We supply hobby kits to a large toy chain that reopens our prices every year. For its summer range it wants a water gun, worn over the hand, with a folding claw arm at each side, sold as a plastic kit that children of ten and up build themselves.

1. We need 60,000 kits a year. It is a middle-priced product, cost matters a great deal, and each year we must find savings.
2. A shot is at least 3 mL, and one filling gives at least 70 shots.
3. The jet carries 4 m with an easy pull of 25 N at the fingers, and 5 m with a hard pull of 35 N.
4. It shoots at any aim from 25° upward to straight down.
5. The bottle has the common 28 mm drinks-bottle thread, so that a lost one can be replaced.
6. The claws open to at least 140 mm, close on each other, and hold a light can or ball of 100 g with a 25 N squeeze. Either arm can bear that weight. They reopen by themselves, wherever the wearer points.
7. Each arm can be set by hand to point forward or back, and spread to a span of at least 600 mm. It stays as set.
8. It fits hands up to 100 mm wide and 35 mm thick.
9. The wearer's fingers are the only power. Both controls survive 40 N.
10. With the arms folded it is at most 450 mm wide, 350 mm long and 210 mm high. It weighs at most 700 g dry.
11. It lives in water and outdoors without rusting, and meets EN 71 for its age group.
12. It is built with small screwdrivers and no liquid glue.
13. We have a moulding shop with its own toolroom. Regular suppliers do presswork, die casting, turned parts, springs, extrusion, blow moulding, die cutting, printing and packing.

**Design reasoning**

Places are in mm from the middle of the cross tube: x across, y rearward, z up.

**What the fingers must deliver**

1. **Jet.** A level shot from 1.2 m height falls for 0.5 s, so 4 m asks for about 8 m/s and 5 m for 10 m/s, before air drag. At 10 m/s the water alone needs 50 kPa, and valves and hose need more. I plan for 15 N on the piston in an easy pull and 25 N in a hard one.
2. **Claws.** A 100 g can weighs 1 N. With foam pads and a friction of 0.5, each claw must press with 1 N.
3. **Abuse.** 40 N on either control, with the nozzle blocked or one claw jammed.

**Carrying it on the hand**

4. **A frame round the hand.** The hand grips a cross tube, and two struts carry a deck above it. The opening is 116 mm between the struts and 40 mm high. A single post would leave the pump lever's 40 N acting 52 mm off centre, a twist of 2.1 N·m on one joint. Two struts take it as a pair of forces.
5. **Bottle behind, mouth low.** It leans 40° upward to the rear, so its mouth stays the low end until the gun is aimed 40° up. It holds about 300 mL (41 cm² inside, over some 73 mm), and 70 shots may leave at most 69 mL (300 − 70 × 3.3) behind. At a steady 25° upward, a lean of 30° would keep about 100 mL below the outlet; 40° keeps about 50 mL. With the nose straight down, less than 10 mL stays in the bottle's shoulder.

**Getting 15 N onto the water**

6. **A pump stroke for each shot.** A pumped-up tank would put pressure on the bottle, whose flat sides would bulge, and would need a second hand. The pump has a 15.1 mm bore and an 18.5 mm stroke, which give 3.3 mL. A 12 mm bore would need 29 mm of stroke and 48 mm of finger travel through the same linkage, against 30 mm here.
7. **Lever, link and rocker.** Driven directly, the piston would take 15 N for the water, 4 N of seal drag and up to 18 N of spring: 37 N, over the 25 N limit. The lever has 71 mm to its roller and 23 mm to the link. The rocker has 25 mm to the link and 52 mm to the rod. Together they multiply the force by 1.5 at rest and 2.0 at full pull. The easy pull then takes about 20 N, or 22 to 23 N with friction in the pins.
8. **A rocking pump.** The rocker's end moves on an arc. The cylinder therefore tips by 9.4° on two 6.4 mm trunnions, and the rod carries almost no side load.
9. **Strength at 40 N.** The link carries up to 147 N (40 × 71.4 / 19.4). The lever's 4 mm acetal axle, held on both sides, sees 187 N / 2 / 12.6 mm² = 7.4 MPa in shear. Spread evenly over the 20.8 mm between its walls, that load bends it at 187 N × 20.8 mm / 8 / 6.28 mm³ = 77 MPa, above acetal's 65 MPa. With the nozzle blocked, the water reaches (81 − 22) N / 180 mm² = 3.3 bar. The clear PC cylinder then has a hoop stress of 0.33 × 7.6 / 1.9 = 1.3 MPa.
10. **Valves and return.** Two 3 mm stainless balls sit on light springs, because gravity cannot seat them at every aim. They open at 0.033 N / 3.5 mm² = 0.09 bar. One stainless spring, 10 N at rest, refills the pump and returns the whole chain.

**Closing two claws that also roll and fold**

11. **Parallel links.** A plain swinging arm would turn its pad by 111.5° between open and closed. Two 70 mm links keep the pads parallel, from 157 mm apart until they meet. When closed, the links lie only 26° from dead centre, so an idler gear couples them and they cannot fold the wrong way.
12. **Racks on the roll axis.** Pull cords would need their length set by a child. Instead, the paddle's gear pushes a rack, two transfer gears drive two plungers outward, and each plunger turns a shoulder pinion. The plungers' inner teeth are rings, so they stay in mesh while the arm rolls.
13. **Force.** 25 N at the paddle's tip, 28 mm from its shaft, on a 12 mm gear radius gives 58 N on the rack. With a 66 mm can, the two springs take 24 N and each plunger has 17 N left. That is 0.102 N·m at the pinion and 1.5 N at each claw, against the 1 N needed, before friction in the gears. Plunger springs of 51 mm free length would leave 1.7 N, but claws that point straight down would reopen only to about 130 mm. There the links stand 39° from level and such a spring gives 8.9 N. At 140 mm they stand 32° from level, which asks for 8.9 × cos 32° / cos 39° = 9.7 N. The springs are therefore 57 mm long when free, and give 10.6 N there.
14. **One claw jammed.** There is no slip clutch. At 40 N the rack has 93 N, and 75 N remains for one pinion after the springs. A single tooth sees 75 / (9 × 1 × 0.245) = 34 MPa, against about 65 MPa for acetal.
15. **Locks.** An acetal bolt of 9.8 × 5.2 mm locks the roll at each half turn. A 1 N load and the arm's own weight give about 0.3 N·m, or 20 N on the bolt at 15 mm radius. A sprung catch holds the shoulder folded, and two rubber rings hold it by friction when spread.
16. **Alike arms.** The second arm is the first turned half round, so hubs, shoulders, gears and forearms share moulds. Link and claw halves are handed. With both claws forward, the screws that join the link halves and those that hold the claws to the forearms then face down. This costs twelve different halves where six would do, and is the first saving to offer.

**Making**

- Shells, links, lever and claws: injection-moulded ABS, because 60,000 a year repays the moulds. Most walls are 1.2 to 2 mm, with 0.55 to 1° of draft.
- Gears, plungers, pins, bolts and hose fittings: moulded acetal, which slides on ABS and bends in snap hooks.
- Cylinder: moulded PC with a polished bore. It needs three cores, for the bore and the two valve chambers.
- Bottle: extrusion-blown PETG with a 0.9 mm mean wall.
- Gasket and vent disc: die-cut silicone. Jaw pads: die-cut foam with self-adhesive backs.
- Springs: coiled stainless wire.
- Bought: O-rings, valve balls, 39 pan-head and 8 slotted washer-head stainless screws, all 2.6 × 8 mm, and soft TPU hose.

**Hoses**

- Three 4 × 2.5 mm hoses serve suction, delivery and vent. Barbed nipples and push-on collars hold them; at the nozzle, its own bore is the collar.
- The pump's top hose end moves by less than 5 mm as the pump rocks, and the free length bends to follow.

**Assembly and service**

1. Screw the struts to the cross tube. Lay in latches, paddle and transfer gears from below.
2. Build each arm: hub round plunger and pinion, shoulder, idlers, lower links, claw, upper links. Dots mark the gear timing.
3. Lay in the arms and the rack, then close the tube with its floor and two sleeves.
4. On the deck, fit the rocker, then the complete pump, set down 10 mm ahead and slid back until the rod snaps in. Add lever, drum and nose.
5. Thread the delivery hose through the nozzle, fit the jet tip and push it home. Add guards and jaws.
6. Fit the bottle socket with its hoses, then the vent. Screw the deck to the struts, add the stays, gasket and bottle, and prime the pump.

Eight screws open the tube for service.

**Check against the brief**

- Volume: not shown. Cavities, cycle times and press hours for 60,000 kits must be worked out. Price: not costed. That must be done before release, with a list of savings for later years.
- Shot: met, 3.3 mL. Filling: met, with about 90 shots at a level aim and about 75 at a steady 25° upward ((300 − 50) / 3.3).
- Jet: to be tested. I estimate 5 m at 22 to 23 N, and 6 m at about 31 N.
- Aim: met while the bottle is more than about a sixth full, which covers the 70 shots. Below that, the gun must be held nearer level or nose down.
- Bottle thread: 28 mm, but a fit on all common bottles isn't shown. The pitch is 3.18 mm, as in PCO 1810; many bottles now have PCO 1881, with 2.7 mm. The socket's lugs must be checked on both, and redrawn if need be.
- Claw opening and closing: met, from 157 mm until the pads meet. Holding 100 g, with both claws or on one arm: to be tested, since the 1.5 N needs a squeeze at the paddle's tip and leaves out friction in the gears, and the pads' grip is assumed. Should friction take over a third of it, the paddle must be longer.
- Reopening: to be tested with the nose straight down. By the sum above the claws pass 140 mm there, but with only 0.9 N of each spring's force in hand. If the gears use that up, the claws must be made lighter.
- Forward, back and spread: met, span about 670 mm. Friction hold when spread: to be tested, once the rings' torque is worked out against the arm's weight.
- Hand: met, 116 × 40 mm.
- 40 N: missed by the lever's axle in bending, which must become stainless steel or thicker. Met for the axle in shear, the cylinder's wall and the pinion teeth, as worked above. The other parts in both load paths are to be worked out and tested.
- Size: met with the claws open, as they rest: about 404 × 300 × 193 mm. Squeezed shut, they reach about 85 mm further and pass the 350 mm; we must ask the buyer whether the limit covers that.
- Mass: met, 520 g estimated. The finished pieces may come nearer 590 g, still within 700 g.
- Rust: met, since all metal is stainless. Sunlight: not shown; ABS weathers, so a UV-stabilised grade must be chosen. EN 71: to be tested.
- Building: met, with no liquid glue, though two kinds of screw head need care. Whether ten-year-olds manage it needs a trial build.
- Open: one jammed claw also stops the other. Either the buyer agrees to this, or the drive needs a slip clutch.

design.py (build123d, millimetres) builds the pieces and their assembly, and ends with product, the parts list, where each made piece names the folder of its shop programs. Its other words: bodies: what moves as one, the first standing still; joins: how the copies of a body hold; joints: a tree, each at 0 in the pose drawn; after: joints that move first; holds_by: the pair that keeps a setting, or hand, or load; flexible: thin and springy; stops: copies that meet at the end of a range; loops: pins that close a linkage; couples: gears, screws, belts and cables; springs: their two ends; order: each copy with the way it comes from, and how far; show: about six seconds of the product at work; stands: false if it is held, hung or bolted down; mounted: what a wall, door or bench holds; comes_out: pulls right out; tube: a soft hose that may be pinched shut; bends: pressed aside as the other moves; yearly: how many are made in a year; spec: the ratings, loads, sizes and flows of such a product; tools: tool points with their payload. Part 1 of 4:

FILE: design.py
"""Wearable transforming water gun: a lever pump and bottle over the hand, two folding claw arms at its sides."""

import math
from itertools import pairwise

from build123d import *
from build123d import draft as draft_faces


# Places are measured from the middle of the cross tube: x along it, the jet toward -y, z up.
TUBE_HEIGHT = 27.5

# Mouldings and fits
WALL, THIN, RIB = 1.6, 1.3, 1.2
DRAFT, LEAST_DRAFT, PIN_DRAFT = 1.0, 0.7, 0.55
PLAY, SLIP, CRUSH = 0.3, 0.1, 0.2  # on a diameter: play of running fits and of seats, interference of crush ribs
PIN_PLAY, PRESS, OVERSNAP = 0.2, 0.08, 0.2  # play of the arms' pivots, interference of a plain press fit, travel of a hook past its barb
PEG_D, DOWEL_LENGTH, AXLE_D, CRUSH_RIB, CLIP_THICK = 2.4, 2.8, 4.0, 0.4, 1.1
REACH = 120  # length of cutters that run out of a piece

# Tapping screws 2.6 x 8 and their bosses: pan heads, and slotted washer heads in the links' cups
SCREW_D, SCREW_LENGTH, SCREW_PITCH, SCREW_POINT, HEAD_D, HEAD_HEIGHT = 2.6, 8.0, 1.17, 2.08, 4.9, 2.16
WASHER_HEAD_D, WASHER_HEAD_HEIGHT = 8, 1.8
PILOT_D, PILOT_DEPTH, CLEAR_D, BOSS_D, WELL_D, SEAT = 2.1, 7.1, 2.9, 5.4, 5.4, 1.6

# Hose 4 x 2.5: each end is stretched over a barbed nipple, and a collar squeezes it on the barb
HOSE_D, HOSE_BORE, COLLAR_D = 4.0, 2.5, 7.4
NIPPLE_D, NIPPLE_CREST, NIPPLE_BORE, NIPPLE_LENGTH, COLLAR_BORE = 3.1, 3.5, 1.5, 5, 4.3

# Gears, 20 degrees: module 1 in the shoulders, 1.5 in the grip
MODULE, GRIP_MODULE, PRESSURE_ANGLE, BACKLASH, RACK_TIP = 1.0, 1.5, 20, 0.16, 0.8
PINION_TEETH, HUB_TEETH, IDLER_TEETH = 12, 14, 13
SECTOR_TEETH, TRANSFER_TEETH, PINION_HALF = 16, 12, 4.5
GEAR_LOW, GEAR_HIGH = 15.2, 18.2

# Deck
DECK_LOW, DECK_TOP = 53, 67
NOTCH_IN, NOTCH_OUT, NOTCH_BACK, PRONG_WIDTH = 41.6, 62.4, -23, 4.1
DECK_PLAN = [(25, -19), (25, NOTCH_BACK), (NOTCH_OUT, NOTCH_BACK), (NOTCH_OUT, -39), (68, -39), (73, -10, 20), (73, 29, 8), (62, 36), (55, 39),
    (46, 47), (38.6, 50), (38.6, 74, 5), (33, 80, 3)]
DECK_SIDE, DECK_EDGE = [(-35, DECK_LOW - 1), (-39, 57, 2), (-34.5, 64, 3), (-12, DECK_TOP + 0.8), (90, DECK_TOP + 0.8), (90, DECK_LOW - 1)], 1.8
DECK_SCREW, DECK_WELL_D, DECK_WELL_FLOOR = (66, 22), 7.6, 61
DECK_SLOT, DECK_CLIPS = (62, 68.7, -2, 11), (2, 11.5)
DECK_POST, DECK_POST_TOP = (33, 74.5), 75  # low enough to let the bottle turn
TROUGH_HALF, TROUGH_FLOOR = 19, 54.6
ARCH_R, ARCH_FRONT, ARCH_BACK, HOSE_HOLE, HOSE_HOLE_D = 23.2, -19, 10, (12, -8), 7.5
LUG_IN, LUG_OUT = 55, 61.5
MOUNT_HOLES, MOUNT_SEAT, LOUVRE_SEAT, DECK_RIBS = [(40, 5), (52, 5)], 64.4, 60, [(34.3, 66), (46, 48), (57.2, 39)]
REST_PLAN, REST_TOP = (3.6, 20, 39.5, 46.5), 76
LOUVRE_PLAN, LOUVRE_TOP, LOUVRE_PITCH = [(-59, -14, 2), (-42, -14), (-35, -11, 2), (-35, 22, 2), (-42, 25, 0), (-59, 25, 2)], 70.4, 5.8
LOUVRE_FIELD, LOUVRE_RIVETS = (-56, -38, -8, 19.6), [(-56.2, -11), (-56.2, 22), (-38.4, -9.6), (-38.4, 21)]

# Barrel: heights run forward from the yoke's face
BARREL_Z, YOKE_FACE, YOKE_WALL, YOKE_DEPTH = 83.5, -72, 2.7, 10
YOKE_FRONT = [(9, 57), (19, 62.5), (25.5, 74), (25.3, 84), (22.6, 95.5), (16.1, 104.8)]
YOKE_ARM = [(-71, 84), (-42, 54), (-22, 54), (-22, DECK_TOP - 1.2), (-36, DECK_TOP - 1.2), (-42, 70), (-58, 88), (-61, 95.5), (-70.5, 95.5)]
YOKE_ARM_PLAN = [(23.3, -73), (23.6, -60), (29.6, -40), (29.6, -20)]
BAND_OUT, SIGHT_Z, SIGHT_TOP = [(24.1, 96.3), (17, 106.5)], 107.6, 111.8
DRUM_R, DRUM_NOSE_R, DRUM_BACK, DRUM_FLUTES, FLUTE_DEPTH, YOKE_DISH_D = 23, 20.6, -38.5, 6, 1.9, 21
FLUTE_PLAN = [(-8.6, -33.6), (4.4, -33.6), (8.8, -29), (10.2, 3), (-10.2, 3)]
RING_R, RING_BACK, RING_RIBS = 21.6, -52.4, 16
CAGE_RIBS, JAW_ANGLES = (30, 150, 270), (90, 210, 330)
NOSE_HOOK, NOSE_CATCH, NOSE_BARB = (12.4, 15.8, 5.2, 6.4), -6.6, 0.5  # a blade's place along and across its foot
DRUM_KEY, DRUM_KEY_R, DRUM_KEY_END = 2.4, 19, -6
CAGE_HUB, CAGE_END, JAW_SEAT, JAW_PEG_R, STEM_D, STEM_REAR = 22, 31, 27.5, 11.6, 6.5, 19.5
GUARD_R, GUARD_FROM, GUARD_TO, GUARD_PEG_R, GUARD_PEG_ANGLE, GUARD_PEG_D = 18.2, 6.6, 14, 16.7, 46, 2
COLLAR_END, CONE_END, NOZZLE_END, TIP_END, ORIFICE_D = 37, 42, 43.8, 45.5, 1.0

# Bottle: heights run along its axis from the mouth; the neck is a 28 mm drink-bottle thread
MOUTH, BOTTLE_TILT = (0, 31, 80), 40
NECK_D, NECK_BORE, NECK_LENGTH, BOTTLE_WALL = 24.9, 23.2, 14, 0.9
THREAD_D, NECK_PITCH, THREAD_START, THREAD_WIDTH, LUG_ANGLES, LUG_ARC = 27.4, 3.18, 2.2, 1.4, (65, 185, 305), 50
BOTTLE_R, BOTTLE_FLAT, BOTTLE_END, WAIST, WAIST_DEPTH = 38, 34, 99, (51, 67), 0.7
GASKET_D, GASKET_BORE, GASKET_THICK, GASKET_SQUEEZE, SOCKET_TOP = 24.7, 20, 1.5, 0.3, 12
SUCTION_PORT, VENT_PORT, PORT_END = (-4, -5), (4, 5), -4
SOCKET_FLOOR, EAR_LOW, EAR_TOP, EAR_END, EAR_HALF = GASKET_SQUEEZE - GASKET_THICK, -2.9, -0.5, 20, 3.5
SADDLE_R, SADDLE_Z, SADDLE_BACK, SADDLE_SCREW, SADDLE_BOSS = 23.4, 81, 35, (28, 31), (20, 84)
SADDLE_PEG, COVER_PEGS, COVER_PEG_END = (16, 100.6), [(-5, 6), (5, 6)], 103
VENT_Z, VENT_R, VENT_END, VENT_CLIPS, VENT_BARB = 124, 7, -5, (-25, 95, 215), -4.4
DISC_D, DISC_THICK, DISC_GAP, DISC_HOLE_D, DISC_HOLE_R, DISC_HOLES = 13.8, 1, 0.8, 1.6, 4.4, (0, 120, 240)

# Pump: its pieces are measured from the point where the valve tower crosses the cylinder's axis
PUMP = (46, -27, 110.5)
BORE_D, BORE_TAPER, BORE_FRONT, BARREL_END, CYLINDER_D = 15.1, 0.1, 8, 41.9, 19  # the polished bore widens by its taper toward the mouth
TOWER_D, TOWER_TOP, SPIGOT_D, SPIGOT_END, STUB_END = 13.5, 15.5, 7.4, 7, -9
TOWER_BARB, BARREL_BARB, FLANGE_END = 10.5, 35.6, 8.8
TRUNNION_END, CLAMP_IN, CLAMP_OUT, CLAMP_HALF, CRADLE_IN, CRADLE_OUT = 16.8, 7.2, 12.6, 7, 12.8, 19
TRUNNION_D = 6.4
BALL_D, VALVE_D, VALVE_BORE, VALVE_LIFT = 3.0, 4.2, 2.0, 0.8
INLET_SEAT, OUTLET_SEAT, INLET_END, OUTLET_END = 11, -3.4, 23.5, -14
VALVE_SPRING = dict(wire=0.18, outer=2.8, active_coils=16, free_length=6.5, fitted_length=5.5)  # opens at 0.09 bar
FITTING_RING, FITTING_GAP = (4.2, 1.5), 1.15  # O-rings, bore and cord
PISTON_RING, GROOVE_D, GROOVE_WIDTH = (10.5, 2.5), 10.75, 3.1  # 50 Shore A in silicone grease, squeezed about 12 %: it drags 4 N
PISTON_FRONT, PISTON_BACK, PISTON_D, ROD_D, ROD_PIN = 26.5, 33.5, 14.8, 6.7, 77
ROD_JOINT, ROD_TONGUE, ROD_CATCH, ROD_BARB, THRUST_R = 61, (4.2, 2.4), 73.2, 0.5, 4
ROD_PEG_D, ROD_PEG_CATCH = 4, 0.5
PUMP_SPRING = dict(wire=0.8, outer=9, active_coils=14, free_length=57, fitted_length=36)  # 10 N at rest, 18 N pulled; suction takes 2 N
CAP_FRONT, CAP_BACK, CAP_HALF, SPRING_FLOOR = 34, 43.5, 12.5, 35
CRADLE_SIDE = [(-42, 102.5), (-43, 102.5), (-43, 99.5), (-20, 90.5), (-6, 88, 2), (-5.5, 72, 4), (-17, 70), (-17, DECK_TOP), (19, DECK_TOP), (13, 84),
    (7.5, 95, 3), (-17, 100), (-38, 100.4)]
CRADLE_FACETS = [(0, 83.5, CRADLE_OUT, 0, 0.16), (0, 69, CRADLE_OUT - 2.3, 0, 0.9), (-37.5, 0, CRADLE_OUT, 1, 0), (11.5, 84, CRADLE_OUT, -0.9, -0.42),
    (-17, 98.8, CRADLE_OUT, -0.2, -1)]
CHEEK_FACETS = [(-36.4, 0, CRADLE_OUT + 0.3, 1, 0), (0, 108, CRADLE_OUT + 0.3, 0, -0.16)]
CRADLE_CHEEK = [(-38.5, 96), (-16.5, 96), (-19, 110), (-22, 115, 1), (-33, 115, 1), (-37.5, 110)]
CRADLE_SCREW = (-30, 97.3)

# Lever, link and rocker: places as (y, z)
LEVER_X, LEVER_PIVOT, LEVER_PIN, FINGER_BAR = 52, (-32, 59), (-36, 82), (-50.5, -10)
LEVER_HALF, LEG_OUT, LEG_THICK, LEVER_GAP, LEVER_BRIDGE = 10, 18, 4.6, 3.2, 59.4
LEVER_EAR = [(-30, 59), (-23, 66), (-20.6, 66.4), (-20.6, 69), (-30, 73.4)]  # its sole lies on the deck over the wall of the notch
LEVER_SIDE = [(-41.5, 87.5, 5), (-41.8, 66.4, 4), (-52, 60), (-70.6, 47.6, 5), (-77, 17, 4), (-53, -18.6, 6), (-42.6, -11.5, 6),
    (-62.6, 19, 3), (-60, 36, 3), (-46, 48.6, 3), (-36, 52), (-26.5, 54, 4), (-28.3, 76), (-30.5, 87.7, 5)]
LEG_SLANT, LEG_SPREAD, GAP_SPREAD, LEG_ROOT = 50, (-14, 9), (-15, 12), -24  # the legs spread between two creases on their slanted limbs
LEG_OUTER_LAND = [(10.7, 95), (10.7, 58.6), (17, 47.6), (19, 44), (19, -30)]  # narrow lands along the limbs carry the parting
LEG_INNER_LAND = [(2, 55.5), (6.2, 48.6), (13, 36), (12, 33)]
LEG_GROOVES = [[(7.2, -53.6, 58.9), (14.3, -69.6, 48.3)], [(15.4, -71.2, 44.8), (15.7, -73.8, 32.4)], [(15.7, -74.1, 31), (15.7, -76.5, 19.2)],
    [(15.7, -75.6, 15), (15.7, -66.9, 2)]]  # on the front edge
ROCKER_PIVOT, ROCKER_PIN, ROCKER_EYE, ROCKER_HALF, FORK_HALF, SLOT_LEAN = (63, 60), (56, 84), (50.5, 112), 7.1, 4.7, 10
FORK_FLOOR, FORK_BACK, FORK_SLIT = 6.5, 8.6, 1.4  # floor and back are measured from the middle of the rod's drum
ROCKER_SIDE = [(55.5, 60), (71, 56), (74.5, 64, 8), (72.5, 81, 40), (66.5, 98, 40), (61, 113.6, 3), (57.2, 118.8, 1), (52.6, 118.6), (48, 110), (49, 101, 8),
    (48, 90, 10), (51, 80, 8), (56.5, 73, 8)]
LINK_CHEEK, LINK_BAR = 3.0, (-43.6, 81)
FRONT_AXLE_X, REAR_AXLE_X, AXLE_LENGTH = 32.5, 35, 36.5

# Struts
STRUT_IN, STRUT_SEAM, STRUT_OUT, STRUT_FOOT = 58, 63.5, 74, 16
STRUT_SHOE = [(-8, DECK_LOW), (20, DECK_LOW), (20, 50.2), (-5.5, 50.2)]
STRUT_SIDE = [(8, DECK_LOW), (24, DECK_LOW), (36, 46.5), (45, 45.5), (46.5, 41.6), (56, 41.6), (56, 35), (49, 27), (39, 27), (27, STRUT_FOOT),
    (-4, STRUT_FOOT), (13, 42)]
STRUT_SCREWS, STRUT_TENON, TENON_END, STAY_FOOT = [(23, 42), (17, 24)], (66, 19), 9.6, (51, 45.8)
STRUT_DIMPLES = [(47 + 3.2 * i + 1.6 * (j % 2), 35 + 2 * j) for j in range(-2, 3) for i in range(-1, 2 - j % 2)]
STAY_IN, STAY_SEAT, STAY_RIB, STAY_OUT = 64.6, 65.5, 70, 75

# Cross tube, paddle and its drive
TUBE_R, SLEEVE_R, SLEEVE_FROM, TUBE_END, GRIP_HALF, GRIP_FRONT = 13, 15, 55, 90.7, 30, -39.2
GRIP_SCREWS, SLEEVE_SCREWS = [(x * s, y) for s in (1, -1) for x, y in ((22, -31), (24, 14))], [(61, -10.6), (76, 18.5)]
PADDLE_Y, PADDLE_HALF, PADDLE_R, PADDLE_FLAT = -45, 23, 5.5, 1.2
PADDLE_ROOF = [(2.2, 3.2), (-19, 0.1)]  # the underside of its skin
PADDLE_PLAN = [(0, -28, 3), (10.5, -26, 30), (PADDLE_HALF, -29.5, 3.4), (PADDLE_HALF, 8)]
FINGER_TROUGH, TROUGH_DEPTH = 11, 1  # a trough for two fingers on each side of the crest
BAR_HALF, BAR_THICK, RINGS_R, STEM_R, GUIDE_X = 5, 3, 4.4, 2.5, 34.5
TRANSFER_X, TRANSFER_LOW, TRANSFER_TOP, TRANSFER_POST_D = 16, -10.3, 3, 6
RACK_TOP, RACK_ENDS, KEEL_HALF, KEEL_LOW = -3.3, (-37.4, -9.2), 5, -16.5
PADS_MEET, ARM_SWING, OVERTRAVEL = 111.5, 117, 1.2  # links and rack can go on past the closed claws by more than all the play
SLEEVE_DOWELS, CLIP_SLOT = [(84, -11.4), (60.8, 12.6)], (47, 53, -9.5, -7.5)
LATCH_HALF, LATCH_FROM, LATCH_TO, LATCH_TRAVEL, LATCH_SKIN = 5, 79, 88.7, 5.5, 13.7
BOLT_LOW, BOLT_TOP, BOLT_END, BOLT_TAPER, ROLL_LUG = 12.4, 17.6, 94, 4, (2.4, 11.9)
LATCH_SPRING, LATCH_SPRING_AT = dict(wire=0.35, outer=4, active_coils=9, free_length=20, fitted_length=14), (73, 9.7)

# Arm, as it stands on the +x side; the other is turned half round, and has the screws of its links and claw underneath
JOURNAL_R, JOURNAL_BORE_R, JOURNAL_FROM, JOURNAL_RIBS = 7.5, 4.6, 67.6, (71, 88.7)
HUB_R, HUB_FROM, HUB_TO, HUB_STEP, NECK_END, NECK_TOP = 24, 91, 110, (96.5, 12), 133, 10
HUB_SCREWS, NECK_BOSS, NECK_FINS = [(102, -11.5), (121, -14.5)], (121, -1.5), (113.5, 117.5, 121.5, 125.5, 129.5)
HUB_GUARD = [(91.4, -19), (91.6, -24.6), (97.6, -30), (113, -30), (124.2, -18.6), (124.2, -9), (119.4, -9), (119.4, -16.4), (113.6, -22.2), (109.4, -19)]
GUARD_HALF, GUARD_GROOVE = 4.5, [(95.6, -24.2), (98.6, -27.2), (112, -27.2), (118.4, -20.8)]
HUB_DOWELS, SHOULDER_DOWELS = [(95.5, -19.6), (123, 28.7)], [(100.6, 19), (112, 47.6)]
PLUNGER_SPRING = dict(wire=0.6, outer=6, active_coils=22, free_length=57, fitted_length=30)
PLUNGER_SPRING_X, SPRING_SPIGOTS, RACK_FROM, RACK_BACK = 78.4, (11, 2.5), 107.6, 9.5
PLUNGER_END, CAP_D, CAP_RIM = 146, 13.6, 133.5
SHOULDER, BACK_PIVOT, LINK_LENGTH, LINK_ANGLE = (123, 19), (108, 41), 70, -13
SHAFT_D, SHAFT_END_D, SHAFT_FLATS, CUP_FLOOR, POST_D, BACK_POST_D, SPIGOT_R = 7, 6.6, 5.3, 20.5, 4.4, 5.5, 5.9
OPEN_STOP = [(36.5, -4.3), (31, -3.8)]  # where the shoulder's wing meets the back link, along that link
FRICTION_RING, FRICTION_GAP, FRICTION_Z = (11.5, 2.0), 1.55, 11.4
SHOULDER_PLAN = [(98, 12.7), (112, 12.7), (123, 16), (132, 24), (127, 39, 4), (117, 51, 6), (98, 51, 9)]
SHOULDER_ROOF, SHOULDER_TOP, SHOULDER_SCREW, SHOULDER_BOSS, HORN = 13.5, 15, (104.4, 26), (108, 15.6), (151, 11)
CATCH_PIVOT, CATCH_KNOB, KNOB_D, CATCH_TOOTH = (92.5, 40), 59, 15, (88.6, 20.6)
CATCH_BRACKET = [(99.6, 32), (99.6, 47), (87.6, 45, 3), (87.6, 37, 3)]
CATCH_SPRING = dict(wire=0.4, outer=5, active_coils=7, free_length=16, fitted_length=12)
CUP_D, CUP_TOP, FAKE_HEAD_D, ELBOW_D, LINK_CHAMFER = 14.6, TUBE_HEIGHT, 9, 11.4, 1.1
FRONT_LINK_SCREW, BACK_LINK_SCREW, ELBOW_HALF, WEB_HALF = (62.4, -12.8), (39.5, -0.6), 9, 2.2

# Links: x runs from the shoulder's pivot to the elbow; a facet is (x, y, height there, rise along x, rise along y)
LINK_LOW, LINK_CREST, ELBOW_TOP, TAIL_LOW, TAIL_TOP = GEAR_HIGH + 0.3, 27.3, 14.6, 3.6, 10.6
OUTER_ARM = [(3, -4.9), (13.5, -4.9), (32, -16.6), (50.6, -18.4), (50.6, -7.2), (36, -6.4), (17, 4.9), (3, 4.9)]
OUTER_ARM_TOP = [(5, 0, 24.6, 0.1, 0), (0, 0, LINK_CREST, 0, 0), (50.5, -7.2, ELBOW_TOP, -0.86, 0.66)]
OUTER_ARM_UNDER = [(0, 0, LINK_LOW, 0, 0), (50.5, -7.2, 6, -0.76, 0.34)]
INNER_ARM = [(20, -4), (28, -3.9), (38, -1.9), (57, -3.8), (61, -3.8), (61, 3.8), (57, 3.8), (38, 5.8), (32, 5), (27.5, 1.8), (20, 1.8)]
INNER_ARM_TOP = [(0, 0, 24.8, 0, 0), (36, 0, 24.8, -0.22, 0), (40, 0, 23.9, -0.5, 0)]
INNER_ARM_UNDER = [(0, 0, LINK_LOW, 0, 0), (35, 0, LINK_LOW, -0.39, 0)]
ELBOW_BLOCK = [(49.4, -18.6), (68.2, -18.2), (68, -9), (61, -6.6), (49.4, -7)]
ELBOW_BLOCK_TOP = [(0, 0, ELBOW_TOP, 0, 0), (0, -7, ELBOW_TOP, 0, 0.78), (65.6, -18, 6, -0.9, 1)]
ELBOW_LUG = [(57, -8), (68.1, -10.4), (74.4, -3.6), (70, 5), (58.5, 3.6), (58.5, -3.4), (63, -5)]
BACK_ARM_TOP = [(5, 0, 24.6, 0.2, 0), (0, 0, LINK_CREST, 0, 0), (19.5, 0, LINK_CREST, -0.34, 0), (23, 0, 26.1, -0.72, 0)]
BACK_ARM_UNDER = [(0, 0, LINK_LOW, 0, 0), (20.5, 0, LINK_LOW, -0.66, 0)]

# Forearm: the lines of its walls and ribs
STUD, STUD_TOP = (187.6, 32.4), 10.5
FOREARM_RIM = [(193.5, 0.6), (200.4, 7.4), (201, 28), (164, 73), (158.4, 73.6), (156, 68)]
FOREARM_WINDOW = [(163.6, 60.6), (160.8, 54.6), (163.8, 46), (161.6, 39.4), (165.8, STUD[1]), STUD]
FOREARM_FLANK = [(161, 63.8), (155.8, 57.2), (159.4, 46.4), (157.2, 39.4), (161.6, 39.4)]
FOREARM_RIBS = [[(183, STUD[1]), (192, 13), (192.5, 7)], [(187.5, 22.5), (194.5, 25), (201, 27.4)], [(192, 13), (200.4, 10.6)],
    [STUD, (194.2, 36.4)], [(174.8, 47.4), (181.4, 51.8)], [(161.6, 63), (167.6, 68.6)], [(147.6, 60.9), (155.8, 57.2)]]
FOREARM_TOP = [(0, 0, ELBOW_HALF - 1.5, 0, 0), (182.5, 50.5, 3.4, -0.42, -0.35), (201, 15, 3.4, -0.5, 0.015)]

# Claw
CLAW_PIN, CLAW_BOSS, CLAW_RING, TONGUE_HALF = (148.5, 75), (137.5, 60), (137.5, 96), 6
TONGUE, TONGUE_PIN_D = [(156, 67.5), (149.3, 80, 2), (143, 77), (143, 68), (130.5, 62, 3), (135, 53, 3), (148.5, 60.5)], 3.6
CLAW_PLAN = [(155.5, 73), (130.5, 118), (100, 144), (86, 144), (86, 84.5), (89.5, 81), (111, 81, 6), (131, 62), (143, 62)]
CLAW_TOP, LATTICE_LOW, RIDGE_TOP = 19.6, 16, 23
CLAW_LATTICE = [(87, 85), (90, 81.8), (111.3, 81.8, 6), (125.5, 68.7, 1), (134.5, 78, 1), (119, 107.5, 2), (94, 129), (87, 129)]
CLAW_RIDGE = [(84.6, 85), (88.4, 81.4), (93.6, 84), (93.6, 134), (88, 142), (84.6, 142)]
CLAW_MOUTH = [(70, 70), (118, 60), (129, 66), (129.6, 77.6), (117.4, 103), (96.4, 122), (96.4, 138.6), (70, 138.6)]  # open toward the jaw
CLAW_RECESS = [(89.6, 83.4), (111.6, 83.4), (125.3, 71), (128.8, 74.6), (128.8, 77.6), (116.8, 102.5), (95.8, 121.6), (92, 129),
    (89.6, 129)]  # under the lattice
CLAW_TIP, TIP_RIBS, TIP_RIB_PITCH = [(118, -1), (118, 18.3), (142.5, 18.3, 7), (149.5, 11.5, 6), (149.9, -1)], 6, 2.9
SPINE_RIBS, SPINE_HALF = ((0.6, 11.6, 22.6, 33.6, 44), (0.6, 10, 22)), 2.8  # along both outer edges, from the corner between them
CLAW_WINDOWS = [[(94.5, 86.5), (107, 86.5), (110.5, 104), (94.5, 118)], [(116.5, 86), (124.5, 76), (127.5, 78.5), (118.8, 95)]]
CLAW_BAYS = [([(112, 86.6), (113.2, 92.6)], 3.2), ([(113.5, 94), (114.6, 100)], 3), ([(112.4, 105.3), (105.2, 111.6)], 1.9),
    ([(104.1, 112.6), (96.8, 119)], 1.9)]  # between the ribs under the lattice
CLAW_RIVETS = [(111, 84), (117, 104.5), (126, 72), (131.5, 78)]
JAW_MIDDLE, JAW_LENGTH, JAW_PITCH, JAW_PEG_X, JAW_PEG_SPAN = 110.5, 55, 9, 91.3, 24
PAD_FACE, PAD_WIDTH, PAD_LOW, PAD_THICK = 78.5, 9.5, 12, 6

TOP, SIDE, FRONT = Plane.XY, Plane.YZ, Plane.XZ  # heights on FRONT run toward -y
BACK, UNDER = Plane((0, 0, 0), x_dir=(-1, 0, 0), z_dir=(0, 1, 0)), Plane((0, 0, 0), x_dir=(1, 0, 0), z_dir=(0, 0, -1))


def polar(r, angle, about=(0, 0)):
    return about[0] + r * math.cos(math.radians(angle)), about[1] + r * math.sin(math.radians(angle))


def bearing(a, b):
    return math.degrees(math.atan2(b[1] - a[1], b[0] - a[0]))


ELBOW, KNUCKLE = polar(LINK_LENGTH, LINK_ANGLE, SHOULDER), polar(LINK_LENGTH, LINK_ANGLE, BACK_PIVOT)
GEAR_CENTRES = MODULE * (HUB_TEETH + IDLER_TEETH) / 2
IDLER = polar(GEAR_CENTRES, bearing(SHOULDER, BACK_PIVOT) + math.degrees(math.acos(math.dist(SHOULDER, BACK_PIVOT) / 2 / GEAR_CENTRES)), SHOULDER)
RACK_LINE = SHOULDER[1] - MODULE * PINION_TEETH / 2
TRANSFER_R, SECTOR_R = GRIP_MODULE * TRANSFER_TEETH / 2, GRIP_MODULE * SECTOR_TEETH / 2
TRANSFER_GEAR, STROKE = (TRANSFER_X, -RINGS_R - TRANSFER_R), math.radians(ARM_SWING) * MODULE * PINION_TEETH / 2  # of rack and plungers alike
BALL_SEATED = BALL_D / 2 * math.sqrt(2) - VALVE_BORE / 2  # from the throat of a 90 degree seat to the ball's centre
INLET_BALL, OUTLET_BALL = INLET_SEAT - BALL_SEATED, OUTLET_SEAT - BALL_SEATED
BALL_SINK = math.sqrt((BALL_D / 2) ** 2 - (VALVE_SPRING["outer"] / 2 - VALVE_SPRING["wire"]) ** 2)  # from a ball's centre to the end of its spring
ROD_END, ROD_DRUM = SPRING_FLOOR + PUMP_SPRING["fitted_length"], (PUMP[1] + ROD_PIN, PUMP[2])
NOZZLE_CATCH = CAGE_HUB - OVERSNAP
BOTTLE_SEAT = Location(MOUTH, (BOTTLE_TILT - 90, 0, 0)) * Rot(0, 0, 180)
BARREL = Location((0, YOKE_FACE, BARREL_Z), (90, 0, 0))


# Sketches


def box(u0, u1, v0, v1, r=0):
    return [(u0, v0, r), (u1, v0, r), (u1, v1, r), (u0, v1, r)]


def square(at, width, r=0):
    return box(at[0] - width / 2, at[0] + width / 2, at[1] - width / 2, at[1] + width / 2, r)


def flipped(points):
    return [(-p[0], *p[1:]) for p in reversed(points)]


def both(half):
    """An outline that is symmetric about u = 0, from its right half."""
    return half + [p for p in flipped(half) if p[0]]


def turned_by(points, angle):
    return [(*polar(math.hypot(*p[:2]), bearing((0, 0), p) + angle), *p[2:]) for p in points]


def beside(before, at, after, by):
    """The mitre point at a corner of a line that runs `by` to the left."""
    a, b = math.radians(bearing(before or at, at if before else after)), math.radians(bearing(at if after else before, after or at))
    k = by / (1 + math.cos(a - b))
    return at[0] - k * (math.sin(a) + math.sin(b)), at[1] + k * (math.cos(a) + math.cos(b))


def inset(points, by):
    corners = list(zip(points[-1:] + points[:-1], points, points[1:] + points[:1]))
    way = math.copysign(1, sum(a[0] * b[1] - a[1] * b[0] for a, b, _ in corners))
    bulge = lambda a, b, c: math.copysign(1, way * math.sin(math.radians(bearing(b, c) - bearing(a, b))))
    return [(*beside(a, b, c, by * way), max(b[2] - by * bulge(a, b, c), 0) if b[2:] and b[2] else 0) for a, b, c in corners]


def strip(path, width=RIB):
    corners = list(zip([None] + path[:-1], path, path[1:] + [None]))
    return [beside(*c, width / 2) for c in corners] + [beside(*c, -width / 2) for c in reversed(corners)]


def sketch(points, on=TOP, level=0):
    """A face through corners (u, v) or (u, v, radius)."""
    at, runs = [on.from_local_coords((p[0], p[1], level)) for p in points], []
    for k, p in enumerate(points):
        r, back, ahead = p[2] if p[2:] else 0, (at[k - 1] - at[k]).normalized(), (at[(k + 1) % len(at)] - at[k]).normalized()
        half = math.radians(back.get_angle(ahead)) / 2
        runs.append([at[k] + back * (r / math.tan(half)), at[k] + (back + ahead).normalized() * (r / math.sin(half) - r),
                at[k] + ahead * (r / math.tan(half))] if r else [at[k]])
    edges = []
    for run, following in zip(runs, runs[1:] + runs[:1]):
        edges += [Edge.make_three_point_arc(*run)] if run[1:] else []
        edges += [Edge.make_line(run[-1], following[0])] if (run[-1] - following[0]).length > 1e-6 else []
    return Face(Wire(edges))


def gear(teeth, phase, kept=None, module=MODULE):
    """An involute gear with rounded roots and a tooth at the angle phase; kept: the teeth of a sector."""
    pitch_r = module * teeth / 2
    base, root, tip = pitch_r * math.cos(math.radians(PRESSURE_ANGLE)), pitch_r - 1.25 * module, pitch_r + module
    involute = lambda r: math.degrees(math.tan(math.acos(base / r)) - math.acos(base / r))
    half = lambda r: math.degrees((math.pi * module - BACKLASH) / 4 / pitch_r) + involute(pitch_r) - involute(max(r, base))
    centres, foot, edges = [phase + k * 360 / teeth for k in kept or range(teeth)], root + 0.3 * module, []
    for centre, following in zip(centres, centres[1:] + [centres[0] + 360]):
        up, down = ([polar(r, centre + side * half(r)) for r in (foot, base, (pitch_r + tip) / 2, tip)] for side in (-1, 1))
        edges += [Edge.make_line(*up[:2]), Edge.make_three_point_arc(*up[1:]), Edge.make_line(up[3], down[3]),
            Edge.make_three_point_arc(*down[:0:-1]), Edge.make_line(down[1], down[0])]
        edges.append(Edge.make_three_point_arc(down[0], polar(root, (centre + following) / 2), polar(foot, following - half(foot))))
    return Face(Wire(edges))


def rack(gap, pitch_line, teeth, module=MODULE):
    """The corners (along, across) of rack teeth, counted from the gap at gap."""
    pitch, lean = math.pi * module, math.tan(math.radians(PRESSURE_ANGLE))
    corners = ((-1, -1.25), (-1, RACK_TIP), (1, RACK_TIP), (1, -1.25))
    return [(gap + (k + 0.5) * pitch + side * ((pitch - BACKLASH) / 4 - rise * module * lean), pitch_line + rise * module) for k in teeth
        for side, rise in corners]


# Features


def prism(points, start, end, on=TOP, draft=DRAFT, edge=0):
    """The outline at height start, extruded to end and narrowing by the draft; edge rounds that end."""
    way = on.z_dir * math.copysign(1, end - start)
    with BuildPart() as feature:
        extrude(sketch(points, on, start), abs(end - start), dir=way, clean=False)
        if draft:
            draft_faces([f for f in feature.faces() if abs(f.normal_at().dot(way)) < 0.5], Plane(on.origin + on.z_dir * start, z_dir=way), draft)
        if edge:
            fillet(feature.faces().sort_by(Axis(on.origin, way))[-1].edges(), edge)
    return feature.solid()


def bar(points, start=-REACH, end=REACH, on=SIDE):
    return prism(points, start, end, on, 0)


def post(at, d, start, end, on=TOP, draft=DRAFT):
    """A round boss or hole, d across at start and narrowing toward end."""
    plane = Plane(on.from_local_coords((*at, start)), x_dir=on.x_dir + on.y_dir * 0.3, z_dir=on.z_dir * math.copysign(1, end - start))
    length = abs(end - start)
    return Solid.make_cone(d / 2, d / 2 - length * math.tan(math.radians(draft)), length, plane) if draft else Solid.make_cylinder(d / 2, length,
        plane)


def rod(at, d, start, end, on=TOP):
    return post(at, d, start, end, on, 0)


def turned(profile, on=TOP, at=(0, 0), half=False):
    """The profile (radius, height) revolved about the plane's normal; a cone that runs into the axis ends in a small flat."""
    origin, spoke = on.from_local_coords(at), on.x_dir if half else (on.x_dir * 0.3 - on.y_dir).normalized()
    flat = lambda end, near: [(0.7, end[1])] * (not end[0] and end[1] != near[1])
    profile = [profile[0], *flat(*profile[:2]), *profile[1:-1], *flat(*profile[:-3:-1]), profile[-1]]
    with BuildPart() as feature:
        revolve(sketch(profile, Plane(origin, x_dir=spoke, z_dir=spoke.cross(on.z_dir))), Axis(origin, on.z_dir), 180 if half else 360, clean=False)
    return feature.solid()


def half_round(r, start, end, chamfer=0):
    """The upper half of a cylinder along x, with draft on its ends."""
    rim = [(r, end - chamfer), (r - chamfer - 1, end + 1)] if chamfer else [(r, end + 1)]
    return common(turned([(0, start - 1), (r, start - 1), *rim, (0, end + 1)], SIDE, half=True),
        prism(box(start, end, -r - 1, r + 1), 0, r + 1, draft=LEAST_DRAFT))


def one(shape):
    return Compound([s for part in (shape if isinstance(shape, list) else [shape]) for s in part.solids()])


def less(solid, *others):
    return one(solid.cut(*others))


def common(solid, other):
    return one(solid.intersect(other))


def fused(first, *others):
    return one(first.fuse(*others))


def roofed(solid, facets, drop=0, on=TOP):
    """What lies under flat facets (u, v, height, rise along u, rise along v), lowered by drop."""
    for u, v, height, du, dv in facets:
        normal = on.z_dir - on.x_dir * du - on.y_dir * dv
        solid = less(solid, bar(square((0, 0), 4 * REACH), 0, 2 * REACH, Plane(on.from_local_coords((u, v, height - drop)), z_dir=normal)))
    return solid


def bevelled(solid, plan, facets, by):
    """What lies under flat facets, as in roofed, with a chamfer along the plan's outline."""
    for u, v, height, du, dv in facets:
        rings = [[(x, y, height + du * (x - u) + dv * (y - v) - drop) for x, y, _ in inset(plan, step)]
            for step, drop in ((-0.5, REACH), (-0.5, by + 0.5), (by, 0))]
        sides = [(a[k - 1], a[k], b[k], b[k - 1]) for a, b in zip(rings, rings[1:]) for k in range(len(plan))]
        solid = common(solid, Solid(Shell([Face(Wire.make_polygon(corners)) for corners in (rings[0], *sides, rings[-1])])))
    return solid


def paired(solids, about=SIDE):
    return [s for solid in solids for s in (solid, solid.mirror(about))]


def around(solids, angles):
    return [solid.rotate(Axis.Z, angle) for solid in solids for angle in angles]


def pad(*solids):
    add(list(solids))


def cut(*solids):
    add(list(solids), mode=Mode.SUBTRACT)


def trim(solid):
    add(solid, mode=Mode.INTERSECT)


def screw_boss(at, well, top, on=TOP, face=0):
    """The boss of a half shell that parts at face and reaches up to top; well: the half that takes the screw's head."""
    way = math.copysign(1, top - face)
    return post(at, WELL_D + 2 * RIB if well else BOSS_D, face - way * 2, top, on, -LEAST_DRAFT)


def pilot(at, face, end, on=TOP):
    """The hole in which a screw cuts its thread."""
    return post(at, PILOT_D + 0.06, face - math.copysign(0.5, end - face), end, on, PIN_DRAFT)


def screw_holes(at, well, top, on=TOP, face=0, depth=PILOT_DEPTH):
    way = math.copysign(1, top - face)
    if well:
        return [post(at, WELL_D, face + way * SEAT, top, on, -LEAST_DRAFT), rod(at, CLEAR_D, face - way, face + way * 2, on)]
    return [pilot(at, face, face + way * depth, on)]


def dowel(at):
    """A pin that stands out of a half shell's face, and locates the other half."""
    r, tip = PEG_D / 2, PEG_D / 2 - DOWEL_LENGTH * math.tan(math.radians(PIN_DRAFT))
    return turned([(0, 1), (r, 1), (r, 0), (tip, 0.5 - DOWEL_LENGTH), (tip - 0.4, -DOWEL_LENGTH), (0, -DOWEL_LENGTH)], at=at)


def dowel_hole(at, depth):
    r = (PEG_D + SLIP) / 2
    return turned([(0, -1), (r + 0.3, -1), (r + 0.3, 0), (r, 0.3), (r - depth * math.tan(math.radians(PIN_DRAFT)), depth), (0, depth)], at=at)


def dowel_boss(at, top):
    return post(at, PEG_D + 2, -2, top, draft=-LEAST_DRAFT)


def timing_dot(at, face, on=TOP):
    """Marks the tooth or the gap that lies in the middle of its mesh when the claw is open."""
    return rod(at, 1, face - 0.3, face + 1, on)


def cross(at, d, start, end, on):
    (u, v), half = at, CRUSH_RIB / 2
    return fused(bar(box(u - d, u + d, v - half, v + half), start, end, on), bar(box(u - half, u + half, v - d, v + d), start, end, on))


def crush_ribs(at, d, start, end, on=TOP):
    """Four ribs that a hole of d squeezes flat, with a lead-in toward end."""
    crest, lead = (d + CRUSH) / 2, end - math.copysign(0.8, end - start)
    return common(turned([(0, start), (crest, start), (crest, lead), (crest - 0.3, end), (0, end)], on, at), cross(at, d, start, end, on))


def peg(at, d, start, end, on=TOP):
    """A ribbed peg for a hole of d."""
    return fused(post(at, d - SLIP, start, end, on, PIN_DRAFT), crush_ribs(at, d, start, end - math.copysign(0.2, end - start), on))


def ribbed_hole(at, d, mouth, end, on=TOP):
    """A hole whose three ribs grip a pin of d; they begin a little behind its mouth."""
    ribs = [bar(strip([polar(1, angle, at), polar(d, angle, at)], CRUSH_RIB), mouth + math.copysign(0.8, end - mouth), end, on)
        for angle in (20, 140, 260)]
    return fused(less(rod(at, d + SLIP, mouth, end, on), *ribs), rod(at, d - CRUSH, mouth, end, on))


def nipple(root, way):
    """The corners (radius, height) of a barbed nipple for the hose 4 x 2.5, from its root over the tip into its bore."""
    tip = root + way * NIPPLE_LENGTH
    return [(NIPPLE_CREST / 2, root), (NIPPLE_D / 2, root + way * 0.4), (NIPPLE_D / 2, tip - way * 2.4), (NIPPLE_CREST / 2, tip - way * 2.2),
        (HOSE_BORE / 2 + 0.1, tip), (NIPPLE_BORE / 2, tip)]


def slotted_head(at, d, low, high, angle, on=TOP):
    """A moulded imitation of a slotted screw head."""
    way = math.copysign(1, high - low)
    head = turned([(0, low), (d / 2, low), (d / 2, high - way * 0.7), (d / 2 - 0.7, high), (0, high)], on, at)
    return less(head, bar(strip([polar(-d, angle, at), polar(d, angle, at)], 0.9), high - way * 0.6, high + way, on))


def stirrup(r, top, catch):
    """A clip that hangs from a flange of radius r, and closes under a barb at the height catch."""
    drop = top - catch + THIN
    return less(prism(box(r - 1, r + 0.1 + CLIP_THICK, -2.9, 2.9), top - drop, top), bar(box(r - 2, r + 0.1, -4, 4), top - drop - 1, top - THIN, TOP),
        prism(box(r - 0.2, r + 3, -1.7, 1.7), top + 0.5, top - drop + THIN))


def barb(r, low, height=0.6):
    return bar([(r - 1, low), (r + height, low), (r + height, low + 0.4), (r - 0.1, low + 2), (r - 1, low + 2)], -1.3, 1.3, FRONT)


# Arm


def bolt_plan(start, end, play=0):
    """The latch's bolt from above: it narrows beyond the hub's face."""
    half = lambda x: LATCH_HALF - 0.1 + play - max(x - HUB_FROM, 0) * math.tan(math.radians(BOLT_TAPER))
    return [(x, side * half(x)) for side in (-1, 1) for x in (start, HUB_FROM, end)[::-side]]


def bolt_pocket(lower=False):
    """The pocket in the hub's inner face that takes the latch's bolt."""
    pocket = common(bar(bolt_plan(0, BOLT_END + 0.3, SLIP / 2), 0, HUB_R, TOP),
        prism(box(-9, 9, BOLT_LOW - 0.2, BOLT_TOP + 0.2), BOLT_END + 0.3, HUB_FROM - 1, SIDE, -DRAFT))
    pocket = fused(pocket, bar(box(-LATCH_HALF - 0.5, LATCH_HALF + 0.5, BOLT_LOW - 0.4, BOLT_TOP + 0.5), 0, HUB_FROM - 0.5))
    return pocket.mirror(TOP) if lower else pocket

def hub_half(lower):
    (tooth_x, tooth_y), (lug_half, lug_r), flange = CATCH_TOOTH, ROLL_LUG, JOURNAL_RIBS[0] - 0.3
    step = lambda by: prism(box(HUB_STEP[0] - by, 140, HUB_STEP[1] - by, 50), 30, -2)
    neck, slot, seat = [(105, 0, NECK_TOP, 0, 0), (105, -5, NECK_TOP, 0, 0.9)], (BAR_THICK + PLAY) / 2, HUB_TO - WALL
    with BuildPart() as hub:
        # flange, journal and drum
        pad(half_round(10, JOURNAL_FROM, flange),
            half_round(JOURNAL_R, flange - 1, HUB_FROM + 2),
            less(half_round(HUB_R, HUB_FROM, HUB_TO, 3), step(0)))
        # finned neck, gear case, guard and the tooth for the catch
        pad(roofed(prism(box(103, NECK_END, -10, RACK_LINE - 1), 0, 12), neck),
            prism(box(104, 118, 5, RACK_LINE + 2.8), 0, PINION_HALF + 1.8),
            post(SHOULDER, 24, 0, NECK_TOP),
            post(SHOULDER, 2 * SPIGOT_R, NECK_TOP, SHOULDER_TOP - 0.2),
            *(roofed(prism(box(x - 1, x + 1, -13.5, 0), 0, 11.6), [(x, -5, 11.6, 0, 0.65), (x, -3, 11.6, 0, -0.7)]) for x in NECK_FINS),
            roofed(prism(HUB_GUARD, 0, GUARD_HALF),
                [(106, -28.4, GUARD_HALF, 0, 1.2), (117, -23.6, GUARD_HALF, -0.85, 0.85), (95.6, -26, GUARD_HALF, 0.8, 0.9)]),
            post(NECK_BOSS, 4.6, 8, 13),
            post((105, -22.6), 3.6, 0, 7.5),
            post(HUB_SCREWS[1], WELL_D + 2 * RIB, 0, 5) if lower else post(HUB_SCREWS[1], 6, 0, 7.5),
            prism(box(117, 123, -14, -9), 0, 3.5),
            bar([(tooth_x, tooth_y + 0.3), (HUB_FROM, tooth_y), (HUB_FROM + 1, tooth_y), (HUB_FROM + 1, 23), (tooth_x, 23)], 0, 2.5, TOP))
        if not lower:
            pad(slotted_head(HUB_SCREWS[1], 5.6, 7, 9.2, -60),
                prism(box(JOURNAL_FROM + 0.3, flange - 0.3, -lug_half, lug_half), 9, lug_r))
        # rooms for plunger, spring and pinion
        cradles = [less(prism(box(x - 0.8, x + 0.8, -half, half), 26, -2, draft=LEAST_DRAFT),
                half_round(PLUNGER_SPRING["outer"] / 2 + 0.25, x - 2, x + 2))
            for x, half in ((84, 7), (93, 7), (99, 4.8))]
        drum = less(half_round(HUB_R - WALL, HUB_FROM + WALL, HUB_TO - WALL, 2.1),
            step(WALL), prism(box(90, BOLT_END + 1.8, -LATCH_HALF - 2.4, LATCH_HALF + 2.4), 26, BOLT_LOW - 1.8), dowel_boss(HUB_DOWELS[0], 25),
            post(HUB_SCREWS[0], WELL_D + 2 if lower else BOSS_D - 0.6, -2, 25, draft=-1.3))
        cut(*(less(room, *cradles) for room in (drum, half_round(JOURNAL_BORE_R, JOURNAL_FROM + WALL, HUB_FROM + 3))))
        cut(less(fused(roofed(prism(box(HUB_TO, NECK_END - WALL, -10 + WALL, RACK_LINE - 1 - WALL), -1, 12), neck, 2),
                post(SHOULDER, 24.2 - 2 * WALL, -1, NECK_TOP - WALL, draft=2 * DRAFT)), post(SHOULDER, SHAFT_D + 3.6, 12, PINION_HALF + 0.2, draft=2 * DRAFT),
                dowel_boss(HUB_DOWELS[1], 12)),
            prism(strip(GUARD_GROOVE, 2.2), -1, GUARD_HALF - 1.8))
        # ways of the plunger and its rack, and a ramp that leads the spring onto its seat
        cut(bar(box(60, 140, -BAR_HALF - 0.15, BAR_HALF + 0.15), -1, slot, TOP),
            bar(box(RACK_FROM - PLAY, 140, 0, RACK_BACK), -1, slot, TOP),
            prism(box(RACK_FROM - PLAY - 0.1, 140, RACK_BACK - 0.25, RACK_LINE + 1.3), -1, PINION_HALF + 0.15, draft=LEAST_DRAFT),
            bar([(seat - 1, 1), (seat + 1.2, 1), (seat - 1, 3.2)], -3.2, 3.2, FRONT))
        # bearing, pocket for the latch, screw holes, dowels
        cut(post(SHOULDER, SHAFT_D + PIN_PLAY, PINION_HALF, 16, draft=PIN_DRAFT),
            rod(NECK_BOSS, 2.2, 10.5, 14),
            bolt_pocket(),
            *screw_holes(HUB_SCREWS[0], lower, 25, depth=17),
            *screw_holes(HUB_SCREWS[1], lower, 14))
        if not lower:
            cut(*(dowel_hole(p, 7) for p in HUB_DOWELS))
        else:
            pad(*(dowel(p) for p in HUB_DOWELS))
            mirror(about=TOP, mode=Mode.REPLACE)
    return hub.part


def make_hub_top():
    return hub_half(False)


def make_hub_bottom():
    return hub_half(True)


def make_plunger():
    """A bar that carries its spring on two spigots in a window. Its inner rack is turned, so that it stays in mesh as the arm rolls;
    the outer one turns the shoulder pinion."""
    rings, teeth = rack(TRANSFER_X, RINGS_R, range(-3, 1), GRIP_MODULE), rack(SHOULDER[0], RACK_LINE, range(-5, 2))
    crest, window_end = (BAR_THICK + SLIP + CRUSH) / 2, PLUNGER_SPRING_X + PLUNGER_SPRING["fitted_length"] + 0.5
    ridge = [(PLUNGER_END - back, side * half) for side in (1, -1)
        for back, half in ((5.5, crest), (2.8, crest), (2.1, crest - 0.3))[::side]]  # crush ribs for the cap
    spigot = lambda root, tip, way: [(root - way, -1.7), (tip - way * 1.5, -1.7), (tip, -0.8), (tip, 0.8), (tip - way * 1.5, 1.7), (root - way, 1.7)]
    with BuildPart() as plunger:
        pad(bar([(GUIDE_X + 3, -1), (GUIDE_X + 12, -BAR_HALF), (PLUNGER_END - 2, -BAR_HALF), (PLUNGER_END - 2, BAR_HALF), (NECK_END, BAR_HALF),
                (NECK_END, RACK_BACK), (RACK_FROM, RACK_BACK), (RACK_FROM, BAR_HALF), (GUIDE_X + 12, BAR_HALF), (GUIDE_X + 3, 1)],
                -BAR_THICK / 2, BAR_THICK / 2, TOP),
            bar([(RACK_FROM, RACK_BACK), (NECK_END, RACK_BACK), (NECK_END, teeth[0][1]), *teeth[:0:-1], (RACK_FROM, teeth[0][1])],
                -PINION_HALF, PINION_HALF, TOP),
            turned([(0, rings[0][0]), *((r, x) for x, r in rings[:-1]), (STEM_R, rings[-1][0]), (STEM_R, GUIDE_X + 6), (1, GUIDE_X + 12),
                (0, GUIDE_X + 12)], SIDE))
        pad(*(bar(ridge, y - CRUSH_RIB / 2, y + CRUSH_RIB / 2, FRONT) for y in (BAR_HALF / 2, -BAR_HALF / 2)))
        cut(less(bar(box(PLUNGER_SPRING_X, window_end, -3.2, 3.2), -2, 2, TOP),
                bar(spigot(PLUNGER_SPRING_X, PLUNGER_SPRING_X + SPRING_SPIGOTS[0], 1), -3, 3, TOP),
                bar(spigot(window_end, window_end - SPRING_SPIGOTS[1], -1), -3, 3, TOP)),
            *(bar(box(x, x + 13, -2.6, 2.6, 1), -2, 2, TOP) for x in (GUIDE_X + 13, GUIDE_X + 28, HUB_TO + 2)),
            *paired([prism(box(rings[0][0] + 1.4, rings[-1][0] - 1, -0.85, 0.85), 6, 0.8)], TOP),
            timing_dot((SHOULDER[0], RACK_BACK + 1.1), PINION_HALF))
    return plunger.part


def make_plunger_cap():
    socket = inset(box(-BAR_HALF, BAR_HALF, -BAR_THICK / 2, BAR_THICK / 2), -SLIP / 2)
    with BuildPart() as cap:
        pad(turned([(0, CAP_RIM), (CAP_D / 2, CAP_RIM), (CAP_D / 2 - 0.2, PLUNGER_END, 1.2), (0, PLUNGER_END)], SIDE),
            prism(box(3, 12.5, -4.4, 4.4, 0.8), CAP_RIM, NECK_END + 7, SIDE))
        cut(post((0, 0), CAP_D - 2 * THIN, NECK_END - 1, PLUNGER_END - 4.9, SIDE),
            bar(socket, PLUNGER_END - 6, PLUNGER_END - 2),
            prism(box(3, 11.2, -3.1, 3.1), NECK_END - 1, NECK_END + 5.6, SIDE))
    return cap.part


def shaft_end(by=0):
    """The shaft's end with its two flats, or, smaller by the interference, the socket that is pressed on it."""
    return common(post((0, 0), SHAFT_END_D - by, GEAR_LOW, CUP_TOP, draft=PIN_DRAFT),
        prism(box(-4, 4, (by - SHAFT_FLATS) / 2, (SHAFT_FLATS - by) / 2), GEAR_LOW, CUP_TOP, draft=PIN_DRAFT))


def make_pinion_shaft():
    """Each half of the front link is pressed on the flats down to their shoulder, and screwed to the shaft's end."""
    end, tooth = CUP_FLOOR - 0.1, -90 - LINK_ANGLE
    with BuildPart() as shaft:
        extrude(gear(PINION_TEETH, tooth), PINION_HALF, dir=(0, 0, 1))
        draft_faces(shaft.faces().sort_by(Axis.Z)[1:-1], TOP, PIN_DRAFT)
        pad(post((0, 0), SHAFT_D, PINION_HALF, GEAR_LOW, draft=PIN_DRAFT),
            common(shaft_end(), turned([(0, GEAR_LOW), (4, GEAR_LOW), (4, end - 1.6), (SHAFT_FLATS / 2 - 0.3, end), (0, end)])))
        cut(pilot((0, 0), end, 0))
        mirror(about=TOP)
        cut(timing_dot(polar(4.6, tooth), PINION_HALF))
    return shaft.part


def make_idler():
    with BuildPart() as idler:
        extrude(gear(IDLER_TEETH, 180 / IDLER_TEETH), GEAR_HIGH - GEAR_LOW - 0.2, dir=(0, 0, 1))
        cut(rod((0, 0), POST_D + PLAY, -1, 4), rod((0, 0), 8, 1.6, 4))
    return idler.part


def shoulder_half(lower):
    pivot, knob_x = CATCH_PIVOT, SHOULDER_PLAN[0][0] + 1
    stop = [(BACK_PIVOT[0] + x, BACK_PIVOT[1] + y) for x, y in turned_by(OPEN_STOP, LINK_ANGLE)]
    wing = [(124, 9), (140, 9.5), (HORN[0], HORN[1] - 2), (HORN[0], HORN[1] + 2), (147, 16), (148, 21), *stop, (124, 33)]
    with BuildPart() as shoulder:
        pad(prism(SHOULDER_PLAN, 0, GEAR_HIGH - 0.4),
            post(SHOULDER, 22, NECK_TOP + 0.3, GEAR_HIGH - 0.4),
            bar(wing, SHOULDER_ROOF, SHOULDER_TOP + 0.8, TOP),
            post(HORN, 6.4, SHOULDER_ROOF, SHOULDER_TOP + 2),
            slotted_head(HORN, 6.2, SHOULDER_TOP + 1.5, GEAR_HIGH, 50))
        # pivot of the catch, and the seat of its spring
        pad(less(roofed(prism(CATCH_BRACKET, 4.2, 12.6), [(99, 40, 12.4, 0.2, 0), (90, 40, 10.6, 0.8, 0)]),
                less(roofed(prism(inset(CATCH_BRACKET, WALL), 3, 12.6), [(99, 40, 10.6, 0.2, 0), (90, 40, 8.4, 0.8, 0)]), post(pivot, 4.6, 14, 2))),
            post(pivot, 3, 4.3, 1.3),
            prism([(knob_x, 46), (knob_x + 4.2, 46), (knob_x + 4, 53), (knob_x + 1.8, CATCH_KNOB + 5), (knob_x, CATCH_KNOB + 5)], 0, 5.5),
            common(rod((CATCH_KNOB, 0), CATCH_SPRING["outer"] + 2.8, knob_x - 1.6, knob_x + 0.5, SIDE),
                prism(box(knob_x - 1.5, knob_x + 1, 50, 70), 0, 9)))
        # open below for the hub's gear case
        cut(less(prism(inset(SHOULDER_PLAN, WALL), -1, SHOULDER_ROOF), screw_boss(SHOULDER_SCREW, lower, 16),
                prism(strip([(97, SHOULDER_SCREW[1]), SHOULDER_SCREW], 1.8), 16, -2), post(SHOULDER, 21.6, 16, NECK_TOP + 0.3),
                *(dowel_boss(p, 16) for p in SHOULDER_DOWELS)),
            post(SHOULDER, 25, -1, NECK_TOP + 0.3),
            prism(box(102, 120, 5, RACK_LINE + 3.4), -1, NECK_TOP + 0.3),
            prism([(123, 19), (140, 10), (140, 38), (124, 38)], -1, NECK_TOP + 0.3),
            rod(SHOULDER, 2 * (SPIGOT_R + FRICTION_GAP), NECK_TOP, FRICTION_Z + 1.3),
            post(SHOULDER, 2 * SPIGOT_R + PLAY, NECK_TOP, 20, draft=PIN_DRAFT),
            rod((CATCH_KNOB, 0), CATCH_SPRING["outer"] + 0.4, knob_x - 3, knob_x + 0.05, SIDE))
        # gear tray
        cut(prism(inset(SHOULDER_PLAN, 1.7), GEAR_HIGH, SHOULDER_TOP), post(SHOULDER, 18.4, GEAR_HIGH, SHOULDER_TOP))
        pad(post(BACK_PIVOT, BACK_POST_D, SHOULDER_TOP, CUP_FLOOR + 0.1, draft=PIN_DRAFT),
            rod(IDLER, POST_D, SHOULDER_TOP, GEAR_HIGH - 0.4),
            *(bar(strip(rib), SHOULDER_TOP, GEAR_HIGH - 0.4, TOP) for rib in ([(99, 21.2), (108, 21.2), (108, 17)], [(103.4, 14), (103.4, 21.2)],
                [(99, 30.8), (104.5, 30.8)])),
            post(SHOULDER_BOSS, 4.8, SHOULDER_TOP, GEAR_HIGH + 1))
        cut(rod(IDLER, 1.8, SHOULDER_TOP, 20),
            post(SHOULDER_BOSS, 2.3, 21, SHOULDER_TOP + 0.5),
            rod(HORN, 3.4, SHOULDER_ROOF - 1, SHOULDER_TOP + 1),
            pilot(BACK_PIVOT, CUP_FLOOR, SHOULDER_ROOF - 0.5),
            *screw_holes(SHOULDER_SCREW, lower, 20, depth=13))
        if not lower:
            cut(*(dowel_hole(p, 12) for p in SHOULDER_DOWELS))
        else:
            pad(*(dowel(p) for p in SHOULDER_DOWELS))
            mirror(about=TOP, mode=Mode.REPLACE)
    return shoulder.part


def make_shoulder_top():
    return shoulder_half(False)


def make_shoulder_bottom():
    return shoulder_half(True)


def catch_knob_bore():
    floor = SHOULDER_PLAN[0][0] + 1 - CATCH_SPRING["fitted_length"]
    return turned([(0, floor), (CATCH_SPRING["outer"] / 2 + 0.2, floor), (CATCH_SPRING["outer"] / 2 + 0.3, floor + 1.5),
            (KNOB_D / 2 - 2, floor + 1.5), (KNOB_D / 2 - 1.8, 95.6), (KNOB_D / 2 + 1, 95.6), (KNOB_D / 2 + 1, 130), (0, 130)],
        SIDE, (CATCH_KNOB, 0))


def make_catch():
    """Pressing the knob swings the hook off the hub's tooth, and frees the shoulder. Its heel rests on the shoulder's wall,
    so that the spring stays seated while the arm is spread, and the hook's ramp meets the tooth as it is folded."""
    (tooth_x, tooth_y), pivot, rest = CATCH_TOOTH, CATCH_PIVOT, SHOULDER_PLAN[0][0] - SLIP
    heel = [(94.2, 32), (rest, 32), (rest, 34), (95.8, 36)]
    lever = [(85.8, 25), (88.4, 25), *heel, (95.8, 45), (93, 53), (87.5, 53), (89, 42), (88, 33)]
    hook = [(85.4, 18.5), (86.4, 17), (HUB_FROM - 0.4, tooth_y - 0.9), (HUB_FROM - 0.4, tooth_y - 0.1), (tooth_x - 0.1, tooth_y + 0.2),
        (tooth_x - 0.1, 26.5), (85.9, 26.5)]
    with BuildPart() as catch:
        pad(prism(lever, 0, 4), bar(hook, 0, 2.5, TOP))
        cut(prism([(90, 32), (94, 35), (90, 35.6)], 5, 1),
            prism([(90, 44.4), (94.4, 44.4), (92.4, 50), (89.3, 50)], 5, 1),
            post(pivot, 3 + PLAY, 4.1, -0.1))
        mirror(about=TOP)
        pad(turned([(0, 85.2), (KNOB_D / 2 - 1, 85.2), (KNOB_D / 2, 86.2), (KNOB_D / 2, 95.6), (0, 95.6)], SIDE, (CATCH_KNOB, 0)))
        cut(*paired([prism(box(80, 85.3, 45, 70), 8, 0)], TOP))
        pad(*(prism(box(84.3, 86, y - 0.8, y + 0.8), 0, z, draft=1.5) for y in (CATCH_KNOB - 3, CATCH_KNOB, CATCH_KNOB + 3) for z in (5, -5)))
        cut(catch_knob_bore())
    return catch.part
